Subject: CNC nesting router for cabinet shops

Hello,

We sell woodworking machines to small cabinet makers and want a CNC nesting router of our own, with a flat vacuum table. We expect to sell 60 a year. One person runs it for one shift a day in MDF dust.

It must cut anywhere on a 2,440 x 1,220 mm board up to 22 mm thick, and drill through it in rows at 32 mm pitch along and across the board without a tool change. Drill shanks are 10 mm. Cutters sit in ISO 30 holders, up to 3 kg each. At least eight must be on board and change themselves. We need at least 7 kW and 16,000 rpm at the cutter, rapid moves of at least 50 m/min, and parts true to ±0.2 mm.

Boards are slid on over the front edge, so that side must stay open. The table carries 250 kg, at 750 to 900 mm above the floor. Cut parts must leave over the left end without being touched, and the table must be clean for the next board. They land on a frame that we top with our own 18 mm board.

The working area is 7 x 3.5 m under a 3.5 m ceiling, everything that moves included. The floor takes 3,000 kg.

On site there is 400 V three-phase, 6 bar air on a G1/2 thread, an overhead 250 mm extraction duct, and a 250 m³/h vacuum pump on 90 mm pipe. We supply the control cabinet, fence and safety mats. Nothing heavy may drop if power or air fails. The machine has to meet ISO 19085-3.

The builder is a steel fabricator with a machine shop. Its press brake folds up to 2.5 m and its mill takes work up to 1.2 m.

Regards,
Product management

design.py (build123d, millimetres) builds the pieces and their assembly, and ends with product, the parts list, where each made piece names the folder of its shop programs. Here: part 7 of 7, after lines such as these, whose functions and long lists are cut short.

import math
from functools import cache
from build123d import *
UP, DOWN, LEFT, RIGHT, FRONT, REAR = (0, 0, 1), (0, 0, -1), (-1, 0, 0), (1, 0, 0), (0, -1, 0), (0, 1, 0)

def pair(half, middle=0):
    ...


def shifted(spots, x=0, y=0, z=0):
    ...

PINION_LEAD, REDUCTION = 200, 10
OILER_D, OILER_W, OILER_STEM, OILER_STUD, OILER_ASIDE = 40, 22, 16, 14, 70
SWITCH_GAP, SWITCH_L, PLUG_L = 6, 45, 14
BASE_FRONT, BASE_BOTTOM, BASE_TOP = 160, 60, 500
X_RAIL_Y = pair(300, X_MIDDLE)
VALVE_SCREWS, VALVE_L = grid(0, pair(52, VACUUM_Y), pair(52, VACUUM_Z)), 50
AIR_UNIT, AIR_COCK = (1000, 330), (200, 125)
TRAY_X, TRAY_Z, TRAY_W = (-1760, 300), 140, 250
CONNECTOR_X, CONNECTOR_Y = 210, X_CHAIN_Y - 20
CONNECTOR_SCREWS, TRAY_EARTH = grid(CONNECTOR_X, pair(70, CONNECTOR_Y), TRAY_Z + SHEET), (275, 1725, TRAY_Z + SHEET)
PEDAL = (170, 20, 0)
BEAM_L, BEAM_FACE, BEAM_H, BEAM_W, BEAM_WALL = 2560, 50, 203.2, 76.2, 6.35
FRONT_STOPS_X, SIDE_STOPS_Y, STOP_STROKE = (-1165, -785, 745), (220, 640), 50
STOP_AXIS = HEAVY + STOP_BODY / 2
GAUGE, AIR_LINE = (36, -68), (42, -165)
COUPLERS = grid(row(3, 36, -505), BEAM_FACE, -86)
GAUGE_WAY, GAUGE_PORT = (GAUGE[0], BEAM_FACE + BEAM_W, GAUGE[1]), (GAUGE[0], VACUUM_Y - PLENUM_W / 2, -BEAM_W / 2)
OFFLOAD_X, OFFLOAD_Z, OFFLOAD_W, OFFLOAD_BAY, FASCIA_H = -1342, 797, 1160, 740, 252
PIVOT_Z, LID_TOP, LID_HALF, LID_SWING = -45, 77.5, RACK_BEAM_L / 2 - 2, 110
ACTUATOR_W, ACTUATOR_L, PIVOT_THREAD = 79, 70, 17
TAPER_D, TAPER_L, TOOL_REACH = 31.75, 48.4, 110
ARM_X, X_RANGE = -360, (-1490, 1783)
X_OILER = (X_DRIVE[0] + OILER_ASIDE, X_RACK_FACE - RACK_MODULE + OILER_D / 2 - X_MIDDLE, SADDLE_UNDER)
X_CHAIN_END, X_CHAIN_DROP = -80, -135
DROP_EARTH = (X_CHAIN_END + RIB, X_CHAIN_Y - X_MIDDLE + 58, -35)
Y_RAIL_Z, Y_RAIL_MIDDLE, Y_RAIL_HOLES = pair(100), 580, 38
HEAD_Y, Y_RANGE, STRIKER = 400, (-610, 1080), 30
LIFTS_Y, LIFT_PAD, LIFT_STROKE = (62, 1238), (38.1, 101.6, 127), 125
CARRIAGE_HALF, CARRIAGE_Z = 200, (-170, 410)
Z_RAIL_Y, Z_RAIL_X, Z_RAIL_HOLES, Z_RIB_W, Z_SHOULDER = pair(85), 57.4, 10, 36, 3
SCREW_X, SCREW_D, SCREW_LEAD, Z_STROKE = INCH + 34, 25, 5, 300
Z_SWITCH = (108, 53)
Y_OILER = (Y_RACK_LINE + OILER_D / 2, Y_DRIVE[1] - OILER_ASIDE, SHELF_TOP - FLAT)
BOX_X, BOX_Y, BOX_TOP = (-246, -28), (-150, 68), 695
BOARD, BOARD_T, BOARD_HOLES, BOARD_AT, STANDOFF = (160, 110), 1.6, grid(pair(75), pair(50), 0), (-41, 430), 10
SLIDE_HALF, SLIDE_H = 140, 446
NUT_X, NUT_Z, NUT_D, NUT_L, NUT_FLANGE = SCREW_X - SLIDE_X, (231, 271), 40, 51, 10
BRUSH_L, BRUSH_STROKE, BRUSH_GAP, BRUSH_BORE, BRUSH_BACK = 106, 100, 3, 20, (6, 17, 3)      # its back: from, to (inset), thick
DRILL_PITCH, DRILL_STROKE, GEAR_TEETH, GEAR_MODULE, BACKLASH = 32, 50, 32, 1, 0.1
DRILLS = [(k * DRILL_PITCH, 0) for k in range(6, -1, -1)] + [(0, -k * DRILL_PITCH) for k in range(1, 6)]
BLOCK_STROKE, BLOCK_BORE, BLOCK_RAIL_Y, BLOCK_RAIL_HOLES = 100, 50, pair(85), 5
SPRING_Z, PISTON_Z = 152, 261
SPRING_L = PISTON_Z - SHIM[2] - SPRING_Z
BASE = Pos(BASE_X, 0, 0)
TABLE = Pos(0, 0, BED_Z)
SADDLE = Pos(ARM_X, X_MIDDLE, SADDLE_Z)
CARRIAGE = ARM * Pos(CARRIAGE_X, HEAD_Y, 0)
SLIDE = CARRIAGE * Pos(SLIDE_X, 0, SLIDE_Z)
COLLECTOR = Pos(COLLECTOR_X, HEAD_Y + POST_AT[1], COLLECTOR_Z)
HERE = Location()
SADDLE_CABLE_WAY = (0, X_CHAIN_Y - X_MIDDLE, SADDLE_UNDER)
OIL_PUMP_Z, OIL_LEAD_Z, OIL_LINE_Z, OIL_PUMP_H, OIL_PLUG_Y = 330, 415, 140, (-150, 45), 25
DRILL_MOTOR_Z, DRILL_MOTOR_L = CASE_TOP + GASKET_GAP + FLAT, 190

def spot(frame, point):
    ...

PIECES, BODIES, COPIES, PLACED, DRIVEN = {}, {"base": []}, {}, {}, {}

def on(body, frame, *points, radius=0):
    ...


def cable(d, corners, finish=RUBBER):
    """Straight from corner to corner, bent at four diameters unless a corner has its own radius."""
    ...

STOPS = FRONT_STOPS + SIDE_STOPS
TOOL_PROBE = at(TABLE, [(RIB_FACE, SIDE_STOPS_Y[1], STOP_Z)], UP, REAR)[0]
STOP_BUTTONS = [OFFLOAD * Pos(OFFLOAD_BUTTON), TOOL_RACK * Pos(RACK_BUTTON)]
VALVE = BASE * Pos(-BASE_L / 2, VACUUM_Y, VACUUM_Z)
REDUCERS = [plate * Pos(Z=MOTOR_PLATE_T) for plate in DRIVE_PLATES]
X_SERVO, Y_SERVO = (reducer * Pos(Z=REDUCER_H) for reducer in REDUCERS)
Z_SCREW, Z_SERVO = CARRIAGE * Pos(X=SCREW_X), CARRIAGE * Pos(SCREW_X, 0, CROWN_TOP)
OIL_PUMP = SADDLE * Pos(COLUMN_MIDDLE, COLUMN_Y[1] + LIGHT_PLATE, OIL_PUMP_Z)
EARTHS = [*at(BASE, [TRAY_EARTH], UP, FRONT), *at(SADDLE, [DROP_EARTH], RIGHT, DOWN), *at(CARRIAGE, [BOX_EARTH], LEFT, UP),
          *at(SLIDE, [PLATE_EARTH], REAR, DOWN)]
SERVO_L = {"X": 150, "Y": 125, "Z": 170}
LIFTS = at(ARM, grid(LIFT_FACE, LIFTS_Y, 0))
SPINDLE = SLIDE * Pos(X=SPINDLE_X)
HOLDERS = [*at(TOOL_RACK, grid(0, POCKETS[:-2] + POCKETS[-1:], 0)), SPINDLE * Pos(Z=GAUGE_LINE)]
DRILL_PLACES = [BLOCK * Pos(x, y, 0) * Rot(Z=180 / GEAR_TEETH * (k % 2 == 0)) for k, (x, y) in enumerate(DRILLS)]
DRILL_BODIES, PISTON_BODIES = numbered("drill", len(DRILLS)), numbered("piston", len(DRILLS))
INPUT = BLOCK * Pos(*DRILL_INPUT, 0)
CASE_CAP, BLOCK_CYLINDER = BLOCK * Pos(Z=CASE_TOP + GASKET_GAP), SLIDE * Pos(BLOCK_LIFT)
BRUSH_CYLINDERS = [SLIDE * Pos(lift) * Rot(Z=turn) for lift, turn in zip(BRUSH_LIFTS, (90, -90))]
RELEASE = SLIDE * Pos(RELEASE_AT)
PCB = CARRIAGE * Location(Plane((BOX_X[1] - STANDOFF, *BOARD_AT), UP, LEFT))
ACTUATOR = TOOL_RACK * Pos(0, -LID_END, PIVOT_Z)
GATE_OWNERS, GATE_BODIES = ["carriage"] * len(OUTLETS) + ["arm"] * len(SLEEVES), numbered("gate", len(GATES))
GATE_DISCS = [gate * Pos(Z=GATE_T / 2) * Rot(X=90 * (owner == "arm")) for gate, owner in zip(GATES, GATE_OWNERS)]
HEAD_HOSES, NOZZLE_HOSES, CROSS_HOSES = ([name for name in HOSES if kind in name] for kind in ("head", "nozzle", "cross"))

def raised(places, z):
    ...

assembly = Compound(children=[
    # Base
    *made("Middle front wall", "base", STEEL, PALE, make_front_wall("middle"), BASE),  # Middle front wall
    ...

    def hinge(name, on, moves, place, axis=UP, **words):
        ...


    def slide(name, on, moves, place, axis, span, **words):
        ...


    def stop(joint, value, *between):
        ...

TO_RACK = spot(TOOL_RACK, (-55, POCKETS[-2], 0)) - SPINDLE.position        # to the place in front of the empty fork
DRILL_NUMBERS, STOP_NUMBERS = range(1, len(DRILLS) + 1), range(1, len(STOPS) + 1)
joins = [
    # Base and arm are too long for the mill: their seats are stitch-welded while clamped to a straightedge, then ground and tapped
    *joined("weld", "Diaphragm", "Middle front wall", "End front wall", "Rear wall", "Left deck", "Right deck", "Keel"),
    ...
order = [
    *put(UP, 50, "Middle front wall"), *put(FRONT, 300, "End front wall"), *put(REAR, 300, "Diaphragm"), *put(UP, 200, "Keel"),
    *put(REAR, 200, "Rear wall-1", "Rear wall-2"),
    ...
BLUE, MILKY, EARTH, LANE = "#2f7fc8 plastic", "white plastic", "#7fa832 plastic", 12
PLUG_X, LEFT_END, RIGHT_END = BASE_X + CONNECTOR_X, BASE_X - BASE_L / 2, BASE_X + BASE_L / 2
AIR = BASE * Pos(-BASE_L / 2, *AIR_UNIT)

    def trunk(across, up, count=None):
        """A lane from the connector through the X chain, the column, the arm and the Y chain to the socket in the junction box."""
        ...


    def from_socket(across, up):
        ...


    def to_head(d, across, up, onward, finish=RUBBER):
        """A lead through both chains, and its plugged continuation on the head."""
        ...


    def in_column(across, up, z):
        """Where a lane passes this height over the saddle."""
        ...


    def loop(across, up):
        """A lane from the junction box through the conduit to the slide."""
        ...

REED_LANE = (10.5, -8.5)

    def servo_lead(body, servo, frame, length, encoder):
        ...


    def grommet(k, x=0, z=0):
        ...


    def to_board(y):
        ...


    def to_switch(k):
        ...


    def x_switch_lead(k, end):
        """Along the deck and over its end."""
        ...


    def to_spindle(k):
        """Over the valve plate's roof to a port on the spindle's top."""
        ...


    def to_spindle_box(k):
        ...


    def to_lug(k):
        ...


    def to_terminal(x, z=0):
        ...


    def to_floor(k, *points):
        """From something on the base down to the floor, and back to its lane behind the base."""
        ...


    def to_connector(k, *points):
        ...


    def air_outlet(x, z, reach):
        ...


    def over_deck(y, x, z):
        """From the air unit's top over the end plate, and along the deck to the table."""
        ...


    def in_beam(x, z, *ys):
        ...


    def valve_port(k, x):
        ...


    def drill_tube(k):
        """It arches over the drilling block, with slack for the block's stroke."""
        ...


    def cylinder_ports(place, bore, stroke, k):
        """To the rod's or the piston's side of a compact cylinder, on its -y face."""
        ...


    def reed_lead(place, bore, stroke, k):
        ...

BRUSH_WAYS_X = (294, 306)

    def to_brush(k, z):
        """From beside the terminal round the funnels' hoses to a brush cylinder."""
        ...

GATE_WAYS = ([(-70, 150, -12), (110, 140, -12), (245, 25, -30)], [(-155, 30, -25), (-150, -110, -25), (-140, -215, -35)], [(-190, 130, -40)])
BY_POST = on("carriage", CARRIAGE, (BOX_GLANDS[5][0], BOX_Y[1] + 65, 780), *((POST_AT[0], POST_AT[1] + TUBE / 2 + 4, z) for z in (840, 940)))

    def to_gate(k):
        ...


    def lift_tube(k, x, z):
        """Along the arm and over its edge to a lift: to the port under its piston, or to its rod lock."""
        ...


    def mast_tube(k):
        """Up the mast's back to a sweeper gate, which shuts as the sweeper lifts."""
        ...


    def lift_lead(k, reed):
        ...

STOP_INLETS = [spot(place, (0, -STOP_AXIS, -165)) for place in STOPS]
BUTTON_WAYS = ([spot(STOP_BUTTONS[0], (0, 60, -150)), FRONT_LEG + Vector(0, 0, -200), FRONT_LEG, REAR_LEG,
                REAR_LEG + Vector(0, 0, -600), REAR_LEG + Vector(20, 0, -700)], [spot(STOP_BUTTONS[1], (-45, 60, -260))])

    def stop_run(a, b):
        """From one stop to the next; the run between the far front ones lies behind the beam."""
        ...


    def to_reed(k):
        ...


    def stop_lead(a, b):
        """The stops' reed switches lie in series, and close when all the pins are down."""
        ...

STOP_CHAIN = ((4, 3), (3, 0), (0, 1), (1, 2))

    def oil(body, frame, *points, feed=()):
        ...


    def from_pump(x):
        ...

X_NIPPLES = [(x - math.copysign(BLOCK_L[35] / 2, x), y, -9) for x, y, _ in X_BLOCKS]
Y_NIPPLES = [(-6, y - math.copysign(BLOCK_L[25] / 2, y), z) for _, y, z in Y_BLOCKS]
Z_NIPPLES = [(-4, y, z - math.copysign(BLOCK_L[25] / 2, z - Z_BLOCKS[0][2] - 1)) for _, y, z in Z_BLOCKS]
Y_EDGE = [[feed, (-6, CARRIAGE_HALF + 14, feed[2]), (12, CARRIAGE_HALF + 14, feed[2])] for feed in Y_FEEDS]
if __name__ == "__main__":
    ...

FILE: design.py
    # Rails, from the cabinet through the connector; each has its breaker or fuse in the cabinet, behind a lockable main switch:
    #   400 V servo drives, 12 A peak each: X, Y and Z motors, each with its encoder cable; the Z cable carries the 24 V brake
    #   380 V from the inverter, 17 A: spindle; 400 V through a contactor and overload relay, 4 A: drill motor
    #   24 V, 1 A, always on: the spindle's fan; its cable brings the winding's thermistor back to the inverter, which trips on it
    #   24 V, 0.1 A, both poles through the two-channel standstill monitor, which watches the spindle's leads: release valve, on a cable of its own
    #   24 V, 2 A, through the safety relay, with the field bus: valve board, which has its own fuse, drives the valve terminal, and reads
    #     the Z switch, tool clamped and released, block up and down, and brush up
    #   24 V, 3 A: oil pump, vacuum valve pilot, the air unit's valves; inputs for the four X and Y switches, gauge, probe and pedal, and for
    #     lid open and shut, sweeper up and down and stops down, which the axes wait for
    #   both stop buttons' two contacts go to the safety relay, with those of the console, the mats and the fence's gate; it stops the drives
    #     under power, then cuts them and the valve board, drops the brake and opens the dump valve
    #   at rest the valves lift sweeper, block and brush; without air, rod locks hold the sweeper and a check valve the block
    #   each motor cable has its earth core; base, arm, junction box and slide each have an earth wire too
    cables = [
        # Motors and encoders
        *(cable(d, [*trunk(side, 0, 4), *in_column(side, 0, 150), *servo_lead("arm", X_SERVO, 100, SERVO_L["X"], side > 0)]) for d,
          side in ((9, -2), (7, 2))),
        *to_head(9, -1, 1, [*grommet(0), *servo_lead("carriage", Y_SERVO, 100, SERVO_L["Y"], False)]),
        *to_head(7, 1, 1, [*grommet(1), *servo_lead("carriage", Y_SERVO, 100, SERVO_L["Y"], True)]),
        *to_head(9, -1, 0, [*grommet(2), *servo_lead("carriage", Z_SERVO, 80, SERVO_L["Z"], False)]),
        *to_head(7, 1, 0, [*grommet(3), *servo_lead("carriage", Z_SERVO, 80, SERVO_L["Z"], True)]),
        *to_head(11, 0, 0, [*loop(0, 8), *on("slide", SLIDE, (235, -100, 325)), *to_spindle_box(0)]),
        *to_head(9, 0, -1, [*loop(9, -1), *on("slide", SLIDE, (340, -60, 325), (360, -20, 470)),
                            *on("block", raised([INPUT], DRILL_MOTOR_Z)[0], (-80, -56, 140), (-25, -56, 140))]),
        # The spindle's fan and thermistor; the release valve
        *to_head(4, -1.5, 0.5, [*loop(-9.5, 8), *on("slide", SLIDE, (215, -125, 395), (165, -125, 410)), *to_spindle(2)[1:]]),
        *to_head(4, 0.5, -0.5, [*loop(9.5, 8), *on("slide", SLIDE, (220, -118, 385), (160, -114, 390), (155, -130, 450)), *on("slide", RELEASE, (0, -13, 82), (0, -13, 52))]),
        # Bus, valves and sensors
        *to_head(7, 1, -1, to_board(30)),
        cable(7, [*to_board(0)[::-1], *loop(-4, -10), *to_terminal(6)]),
        cable(5, [*to_board(-20)[::-1], *loop(4, -10), *to_spindle_box(1)]),
        cable(4, [*on("carriage", PCB, *((-25, -45, z) for z in (BOARD_T + 10, 60))), *loop(*REED_LANE),
                  *reed_lead(BLOCK_CYLINDER, BLOCK_BORE, BLOCK_STROKE, 0)]),
        cable(4, [*loop(*REED_LANE)[-1:], *reed_lead(BLOCK_CYLINDER, BLOCK_BORE, BLOCK_STROKE, 1)]),
        cable(4, [*loop(*REED_LANE)[-1:], *on("slide", SLIDE, (306, -122, 330), (306, -160, 320), (BRUSH_WAYS_X[0], -180, 300)),
                  *to_brush(0, 225), *reed_lead(BRUSH_CYLINDERS[0], BRUSH_BORE, BRUSH_STROKE, 1)]),
        cable(4, [*to_board(-40)[::-1], *grommet(4, z=2.5), *on("carriage", CARRIAGE, (Z_SWITCH[0], BOX_Y[1] + 65, 560)), *to_switch(4)]),
        cable(4, [*trunk(0, 1, 5), *to_switch(3)]), cable(4, [*to_switch(3)[::-1], *to_switch(2)]),
        cable(4, [*trunk(-1.5, -0.5, 7), *lift_lead(1, 1)]), cable(4, lift_lead(0, 1)), cable(4, lift_lead(0, 0)[1:]),
        cable(5, [*trunk(2, 1, 4), *in_column(2, 1, OIL_LEAD_Z),
                  *on("arm", OIL_PUMP, *((0, y, OIL_LEAD_Z - OIL_PUMP_Z) for y in (-45, OIL_PLUG_Y)), (0, OIL_PLUG_Y, OIL_PUMP_H[1] + PLUG_L))]),
        x_switch_lead(0, LEFT_END - 70), x_switch_lead(1, RIGHT_END + 15),
        cable(6, to_connector(1, *air_outlet(-34, -25, 110))),
        cable(5, to_connector(3, spot(VALVE, (-VALVE_L - PLUG_L, 160, 0)), spot(VALVE, (-100, 160, 0)))),
        cable(6, to_connector(4, (PEDAL[0], PEDAL[1] + 113, 30), (PEDAL[0], PEDAL[1] + 190, 30))),
        *(cable(6, to_connector(5 + k / 2, *(spot(button, (0, -20, z)) for z in (-32, -150)), *way))
          for k, (button, way) in enumerate(zip(STOP_BUTTONS, BUTTON_WAYS))),
        cable(4, to_connector(6, spot(TOOL_PROBE, (0, -105, -32)), spot(TOOL_PROBE, (0, -105, -150)), (RIGHT_END + 35, SIDE_STOPS_Y[1] - 50, 570))),
        cable(4, to_connector(6.5, *(spot(ACTUATOR, (6, -ACTUATOR_L - y, -ACTUATOR_W / 2 - z)) for y, z in ((0, 0), (20, 0), (20, 80))))),
        cable(4, to_connector(7, *in_beam(GAUGE[0] + 4, GAUGE[1], 10, 35), *in_beam(BEAM_L / 2 + 30, GAUGE[1], 35), (BEAM_L / 2 + 30, 260, 540),
                              (RIGHT_END + 45, 260, 540))),
        cable(4, to_connector(7.5, *to_reed(4)[::-1], (STOP_INLETS[4].X, SIDE_STOPS_Y[1] - 25, 515), (LEFT_END - 85, SIDE_STOPS_Y[1] - 25, 515),
                              (LEFT_END - 85, X_RAIL_Y[0], BASE_TOP))),
        *(stop_lead(a, b) for a, b in STOP_CHAIN),
        # Earth
        cable(4, [*on("base", BASE, *((CONNECTOR_X + x, TRAY_EARTH[1] - 75, TRAY_Z + 20) for x in (30, 65))), *to_lug(0)], EARTH),
        cable(4, [*trunk(2, -1, 3), *on("arm", SADDLE, (DROP_EARTH[0] + 30, SADDLE_CABLE_WAY[1] + 2 * LANE, X_CHAIN_DROP + LANE)),
                  *to_lug(1)], EARTH),
        *to_head(4, 0.5, 0.5, [*on("carriage", EARTHS[2], (70, 0, 40)), *to_lug(2)], EARTH),
        cable(4, [*to_lug(2)[::-1], *loop(-10.5, -8.5), *to_lug(3)], EARTH),
        # Air, from the cock through the air unit: to the head, the sweeper, the rack's lid, the vacuum valve, the couplers and the stops
        cable(12, on("base", HERE, (LEFT_END - 45, AIR_COCK[0] + 24, AIR_COCK[1]), (LEFT_END - 45, 300, AIR_COCK[1] - 15),
                     *((LEFT_END - x, 330, z) for x, z in ((130, 125), (150, 260), (40, 370))), (LEFT_END - 25, 400, 460),
                     (LEFT_END - 25, AIR_UNIT[0] - 220, 460), *(spot(AIR, (-34, y, -38)) for y in (-170, -75)), radius=70)),
        cable(8, to_connector(2, *air_outlet(-52, -48, 70)), BLUE), *to_head(8, -1, -1, [*loop(-9, -1), *to_terminal(-6)], BLUE),
        *(drill_tube(k) for k in range(len(DRILLS))),
        *(cable(4, [*valve_port(12, 306 + 8 * k), *on("slide", SLIDE, (306 + 8 * k, -20, 345 + 60 * k)),
                    *cylinder_ports(BLOCK_CYLINDER, BLOCK_BORE, BLOCK_STROKE, k)], BLUE) for k in (0, 1)),
        *(cable(4, [*valve_port(13, BRUSH_WAYS_X[lift]), *to_brush(lift, 205 + 10 * k), *cylinder_ports(BRUSH_CYLINDERS[lift], BRUSH_BORE, BRUSH_STROKE, k)], BLUE)
          for lift in (0, 1) for k in (0, 1)),
        cable(4, [*valve_port(14, 310), *on("slide", SLIDE, (310, -95, 345)), *loop(0, -1.5)[::-1], *grommet(5), *BY_POST], MILKY),
        *(cable(4, [*BY_POST[-1:], *on("carriage", COLLECTOR, *way), *to_gate(k)], MILKY) for k, way in enumerate(GATE_WAYS)),
        cable(4, [*valve_port(15, 300), *on("slide", SLIDE, (300, -160, 475)), *to_spindle(1)], BLUE),
        cable(6, [*to_terminal(0, -9)[::-1], *on("slide", SLIDE, (185, -112, 325), (118, -112, 410), (112, -153, 410)),
                  *on("slide", RELEASE, (-43, -10, -8), (-14, -10, -8))], BLUE),
        cable(6, [*on("slide", RELEASE, (-14, -10, 8), (-34, -10, 8), (-34, -16, 90)), *to_spindle(0)], BLUE),
        cable(6, to_connector(8, *air_outlet(-42, -48, 50)), BLUE),
        cable(6, [*trunk(-0.5, -0.5, 7), *lift_tube(1, -88, 95)], BLUE), cable(6, lift_tube(0, -88, 95), BLUE), mast_tube(0), mast_tube(1),
        cable(4, [*trunk(-1, -1, 7)[-1:], *lift_tube(1, -76, 80)], BLUE), cable(4, lift_tube(0, -76, 80), BLUE),
        *(cable(6, [*to_floor(10 + k, *air_outlet(-24 + 10 * k, -48, 30)),
                    *to_floor(10 + k, *(spot(ACTUATOR, (x, -ACTUATOR_L / 2, z)) for z in (-ACTUATOR_W / 2, -120)))[::-1]], BLUE)
          for k, x in enumerate(pair(12))),
        cable(6, [*on("base", AIR, (-14, -75, -25), (-14, -140, -25)), *on("base", VALVE, (-VALVE_L / 2, 250, 0), (-VALVE_L / 2, 190, 0))], BLUE),
        cable(8, on("base", HERE, *over_deck(50, OFFLOAD_X + 5, 545), (OFFLOAD_X + 5, BEAM_FACE + 50, 545),
                    *in_beam(OFFLOAD_X + 5, COUPLERS[0][2], 50), *in_beam(-150, COUPLERS[0][2], 50),
                    *in_beam(*AIR_LINE, 50, 9)), BLUE),
        *(cable(8, on("base", HERE, *in_beam(x, z, 50, 9)), BLUE) for x, _, z in COUPLERS),
        cable(6, on("base", HERE, *over_deck(-50, STOP_INLETS[4].X, 530), STOP_INLETS[4])),
        *(cable(6, on("base", HERE, *stop_run(a, b), radius=120)) for a, b in STOP_CHAIN),
        # Vacuum, from the plenum to the gauge
        cable(4, [*on("base", HERE, *in_beam(GAUGE[0] - 1, GAUGE[1], 10, 150)),
                  *on("base", TABLE, *shifted([GAUGE_PORT], y=-80), *shifted([GAUGE_PORT], y=-14))], MILKY),
        # Oil, from the pump to each block of the three axes, both racks and the ball nut
        oil("arm", SADDLE, (25, 430, -14), (25, 366, -14), (-20, 366, -14), (-20, *X_NIPPLES[3][1:]), X_NIPPLES[3],
            feed=[*from_pump(-2.5), *in_column(-2, 1, OIL_LINE_Z), *in_column(-2, 1, -16)]),
        oil("arm", SADDLE, *((x, X_OILER[1], -14) for x in (25, X_OILER[0] + OILER_STEM / 2))),
        oil("carriage", CARRIAGE, (-6, 60, Y_RAIL_Z[1]), (-6, 60, 185), *((Y_OILER[0], y, 185) for y in (60, Y_OILER[1] - OILER_STEM / 2))),
        oil("arm", SADDLE, *X_NIPPLES[2:]), oil("arm", SADDLE, *X_NIPPLES[:2]),
        oil("arm", SADDLE, X_NIPPLES[2], *shifted(X_NIPPLES[2::-2], 35), X_NIPPLES[0]),
        oil("carriage", CARRIAGE, (12, BOX_Y[1] + 65, 600), (12, CARRIAGE_HALF + 14, 520), *Y_EDGE[1][::-1],
            feed=[*from_socket(-0.5, 0.5), *grommet(4, z=-2.5)]),
        cable(4, [*from_pump(2.5), *in_column(-0.5, 0.5, OIL_LINE_Z), *trunk(-0.5, 0.5)[4:]], MILKY),
        oil("carriage", CARRIAGE, *Y_EDGE[1], *Y_EDGE[0][::-1]), oil("carriage", CARRIAGE, *Y_NIPPLES[::2]),
        oil("carriage", CARRIAGE, *Y_NIPPLES[1::2]),
        oil("slide", SLIDE, (215, -108, 405), (100, -108, 430), (100, -SLIDE_HALF - 8, 430), (-4, -SLIDE_HALF - 8, 320), (-4, Z_RAIL_Y[0], 320),
            Z_NIPPLES[0], feed=[*from_socket(-0.5, 0.5)[-1:], *loop(10, -9)]),
        oil("slide", SLIDE, *Z_NIPPLES[:2]), oil("slide", SLIDE, *Z_NIPPLES[2:]),
        oil("slide", SLIDE, Z_NIPPLES[0], *shifted(Z_NIPPLES[::2], z=25), Z_NIPPLES[2]),
        oil("slide", SLIDE, Z_NIPPLES[2], (-4, 52, NUT_Z[1] + 25), *((NUT_X, y, NUT_Z[1] + NUT_FLANGE / 2) for y in (52, 31))),
    ]

    product = {
        "name": "Cantilever CNC nesting router",
        "yearly": 60,
        "pieces": PIECES,
        "bodies": BODIES,
        "joins": joins,
        "joints": [
            slide("x", "base", "arm", SADDLE, RIGHT, X_RANGE),
            slide("y", "arm", "carriage", CARRIAGE, REAR, Y_RANGE),
            # The first 130 of Z is free everywhere, and the control keeps the cutter over the spoilboard; only the rest waits for the open rack
            slide("z", "carriage", "slide", SLIDE, UP, (-Z_STROKE, 0), after={"lid": LID_SWING, "x": TO_RACK.X, "y": TO_RACK.Y}),
            hinge("spindle", "slide", "spindle", SPINDLE, DOWN),
            hinge("x pinion", "arm", "x pinion", REDUCERS[0], DOWN), hinge("x rotor", "arm", "x rotor", REDUCERS[0], DOWN),
            hinge("y pinion", "carriage", "y pinion", REDUCERS[1]), hinge("y rotor", "carriage", "y rotor", REDUCERS[1]),
            hinge("z screw", "carriage", "z screw", Z_SCREW, DOWN),
            slide("block", "slide", "block", BLOCK_CYLINDER, DOWN, (0, BLOCK_STROKE)),
            slide("brush", "slide", "brush", BRUSH_CYLINDERS[0], DOWN, (0, BRUSH_STROKE)),
            hinge("drill input", "block", "drill input", INPUT),
            *(slide(body, "block", body, place, DOWN, (0, DRILL_STROKE)) for body, place in zip(PISTON_BODIES, DRILL_PLACES)),
            *(hinge(body, piston, body, place) for body, piston, place in zip(DRILL_BODIES, PISTON_BODIES, DRILL_PLACES)),
            slide("sweeper", "arm", "sweeper", LIFTS[0], UP, (0, LIFT_STROKE)),
            *(slide(f"stop {k}", "base", f"stop {k}", STOPS[k - 1] * Pos(Y=-STOP_AXIS), UP, (0, STOP_STROKE)) for k in STOP_NUMBERS),
            hinge("lid", "base", "lid", ACTUATOR, FRONT, range=[0, LID_SWING]),
            hinge("valve", "base", "valve", VALVE * Pos(X=-VALVE_L / 2), REAR, range=[0, 90]),
            *(hinge(body, owner, body, disc, disc.x_axis.direction, range=[0, 90]) for body, owner, disc in zip(GATE_BODIES, GATE_OWNERS, GATE_DISCS)),
        ],
        "stops": [
            stop("x", X_RANGE[0], "Saddle striker-1", "X buffer-2"), stop("x", X_RANGE[1], "Saddle striker-2", "X buffer-5"),
            stop("y", Y_RANGE[0], "Striker-1", "Y buffer-1"), stop("y", Y_RANGE[1], "Striker-1", "Y buffer-3"),
            stop("z", -Z_STROKE, "Ball nut-1", "Z buffer-1"), stop("z", 0, "Ball nut-1", "Z buffer-2"),
            *(stop("sweeper", end, "Lift rods-1", "Lift cylinder-1") for end in (0, LIFT_STROKE)),
            *(stop("block", end, "Block rod-1", "Block cylinder-1") for end in (0, BLOCK_STROKE)),
            *(stop("brush", end, "Brush rod-1", "Brush cylinder-1") for end in (0, BRUSH_STROKE)),
            *(stop(f"stop {k}", end, f"Stop pin-{k}", f"Stop cylinder-{k}") for k in STOP_NUMBERS for end in (0, STOP_STROKE)),
            *(stop(f"piston {k}", end, f"Piston-{k}", other) for k in DRILL_NUMBERS for end,
              other in ((0, "Gasket-1"), (DRILL_STROKE, "Upper case-1"))),
        ],
        "couples": [
            {"follows": "x pinion", "drive": "x", "ratio": 360 / PINION_LEAD, "between": ["Pinion-1", "X rack-1"], "unit": True},
            {"follows": "x rotor", "drive": "x pinion", "ratio": REDUCTION, "between": ["Reducer input-1", "Reducer output-1"], "unit": True},
            {"follows": "y pinion", "drive": "y", "ratio": 360 / PINION_LEAD, "between": ["Pinion-2", "Y rack-1"], "unit": True},
            {"follows": "y rotor", "drive": "y pinion", "ratio": REDUCTION, "between": ["Reducer input-2", "Reducer output-2"], "unit": True},
            {"follows": "z screw", "drive": "z", "ratio": 360 / SCREW_LEAD, "between": ["Ball screw-1", "Ball nut-1"], "unit": True},
            {"follows": "drill 1", "drive": "drill input", "ratio": -1, "between": ["Drill spindle-1", "Input shaft-1"]},
            *({"follows": f"drill {k}", "drive": f"drill {k - 1}", "ratio": -1, "between": [f"Drill spindle-{k}", f"Drill spindle-{k - 1}"]}
              for k in DRILL_NUMBERS[1:]),
        ],
        "drives": [
            {"joint": "x", "by": ["X servo-1", "X rotor-1"], "rated": 1440, "peak": 4000, "speed": 933},
            {"joint": "y", "by": ["Y servo-1", "Y rotor-1"], "rated": 960, "peak": 2800, "speed": 933},
            {"joint": "z", "by": ["Z servo-1", "Z rotor-1"], "rated": 3600, "peak": 10000, "speed": 200, "brake": True},
            {"joint": "spindle", "by": ["Spindle-1", "Spindle shaft-1"], "rated": 6.3, "peak": 7.5, "speed": 108000},
            {"joint": "drill input", "by": ["Drill motor-1", "Drill rotor-1"], "rated": 4.5, "peak": 9, "speed": 21600},
            *({"joint": f"piston {k}", "by": ["Upper case-1", f"Piston-{k}"], "rated": 215, "peak": 265, "speed": 300} for k in DRILL_NUMBERS),
            {"joint": "block", "by": ["Block cylinder-1", "Block rod-1"], "rated": 950, "peak": 1050, "speed": 200},
            {"joint": "brush", "by": ["Brush cylinder-1", "Brush rod-1"], "rated": 250, "peak": 280, "speed": 200},
            *({"joint": body, "by": [f"Blast gate-{k}", f"Gate disc-{k}"], "rated": 2, "peak": 2, "speed": 180} for k, body in enumerate(GATE_BODIES, 1)),
            {"joint": "sweeper", "by": ["Lift cylinder-1", "Lift rods-1"], "rated": 1200, "peak": 1370, "speed": 200},
            *({"joint": f"stop {k}", "by": [f"Stop cylinder-{k}", f"Stop pin-{k}"], "rated": 220, "peak": 250, "speed": 250} for k in STOP_NUMBERS),
            {"joint": "lid", "by": ["Lid actuator-1", "Actuator shaft-1"], "rated": 6, "peak": 6, "speed": 120},
            {"joint": "valve", "by": ["Vacuum valve-1", "Valve disc-1"], "rated": 15, "peak": 15, "speed": 180},
        ],
        "tools": [{"on": "Tool holder-10", "at": list(spot(HOLDERS[-1], (0, 0, -TOOL_REACH))), "payload_kg": 3}],
        "springs": [{"copy": f"Return spring-{k}", "from": ["block", list(spot(place, (0, 0, SPRING_Z)))],
                     "to": [f"piston {k}", list(spot(place, (0, 0, SPRING_Z + SPRING_L)))]} for k, place in enumerate(DRILL_PLACES, 1)],
        "slings": [["X chain-1", "base", "arm"], ["Y chain-1", "arm", "carriage"], ["Conduit-1", "carriage", "slide"],
                   *([f"{name}-1", "carriage", "slide"] for name in HEAD_HOSES),
                   *([f"{name}-1", "arm", "sweeper"] for name in NOZZLE_HOSES), *([f"{name}-1", "carriage", "arm"] for name in CROSS_HOSES)],
        "cables": cables,
        "order": order,
        "show": [
            {"move": {"sweeper": LIFT_STROKE, "valve": 90, **dict.fromkeys(GATE_BODIES, 90)}, "seconds": 0.5},
            {"move": {"x": -800, "y": -250, "brush": BRUSH_STROKE}, "seconds": 1},
            {"move": {"z": -120, "spindle": 720}, "seconds": 0.5},
            {"move": {"x": 900, "spindle": 2880}, "seconds": 1.2},
            {"move": {"y": 750, "spindle": 4320}, "seconds": 0.8},
            {"move": {"z": -20}, "seconds": 0.3},
            {"move": {"block": BLOCK_STROKE, "piston 4": DRILL_STROKE, "drill input": 360}, "seconds": 0.4},
            {"move": {"z": -85, "drill input": 1080}, "seconds": 0.4},
            {"move": {"z": 0, "piston 4": 0, "block": 0, "brush": 0}, "seconds": 0.4},
            {"move": {"x": 0, "y": 0, "sweeper": 0, **dict.fromkeys(GATE_BODIES, 0)}, "seconds": 1},
        ],
        "carries": [{"on": ["Spoilboard-1"], "newtons": 2500}],
        "beside": ["Pedal hood-1", "Treadle-1"],
        # The cabinet, the vacuum pump, the fence and the safety mats stand apart, and are left out
        "spec": {"grams": 2500000, "volts": 400, "mates": [["Air cock-1", "G1/2"]]},
    }
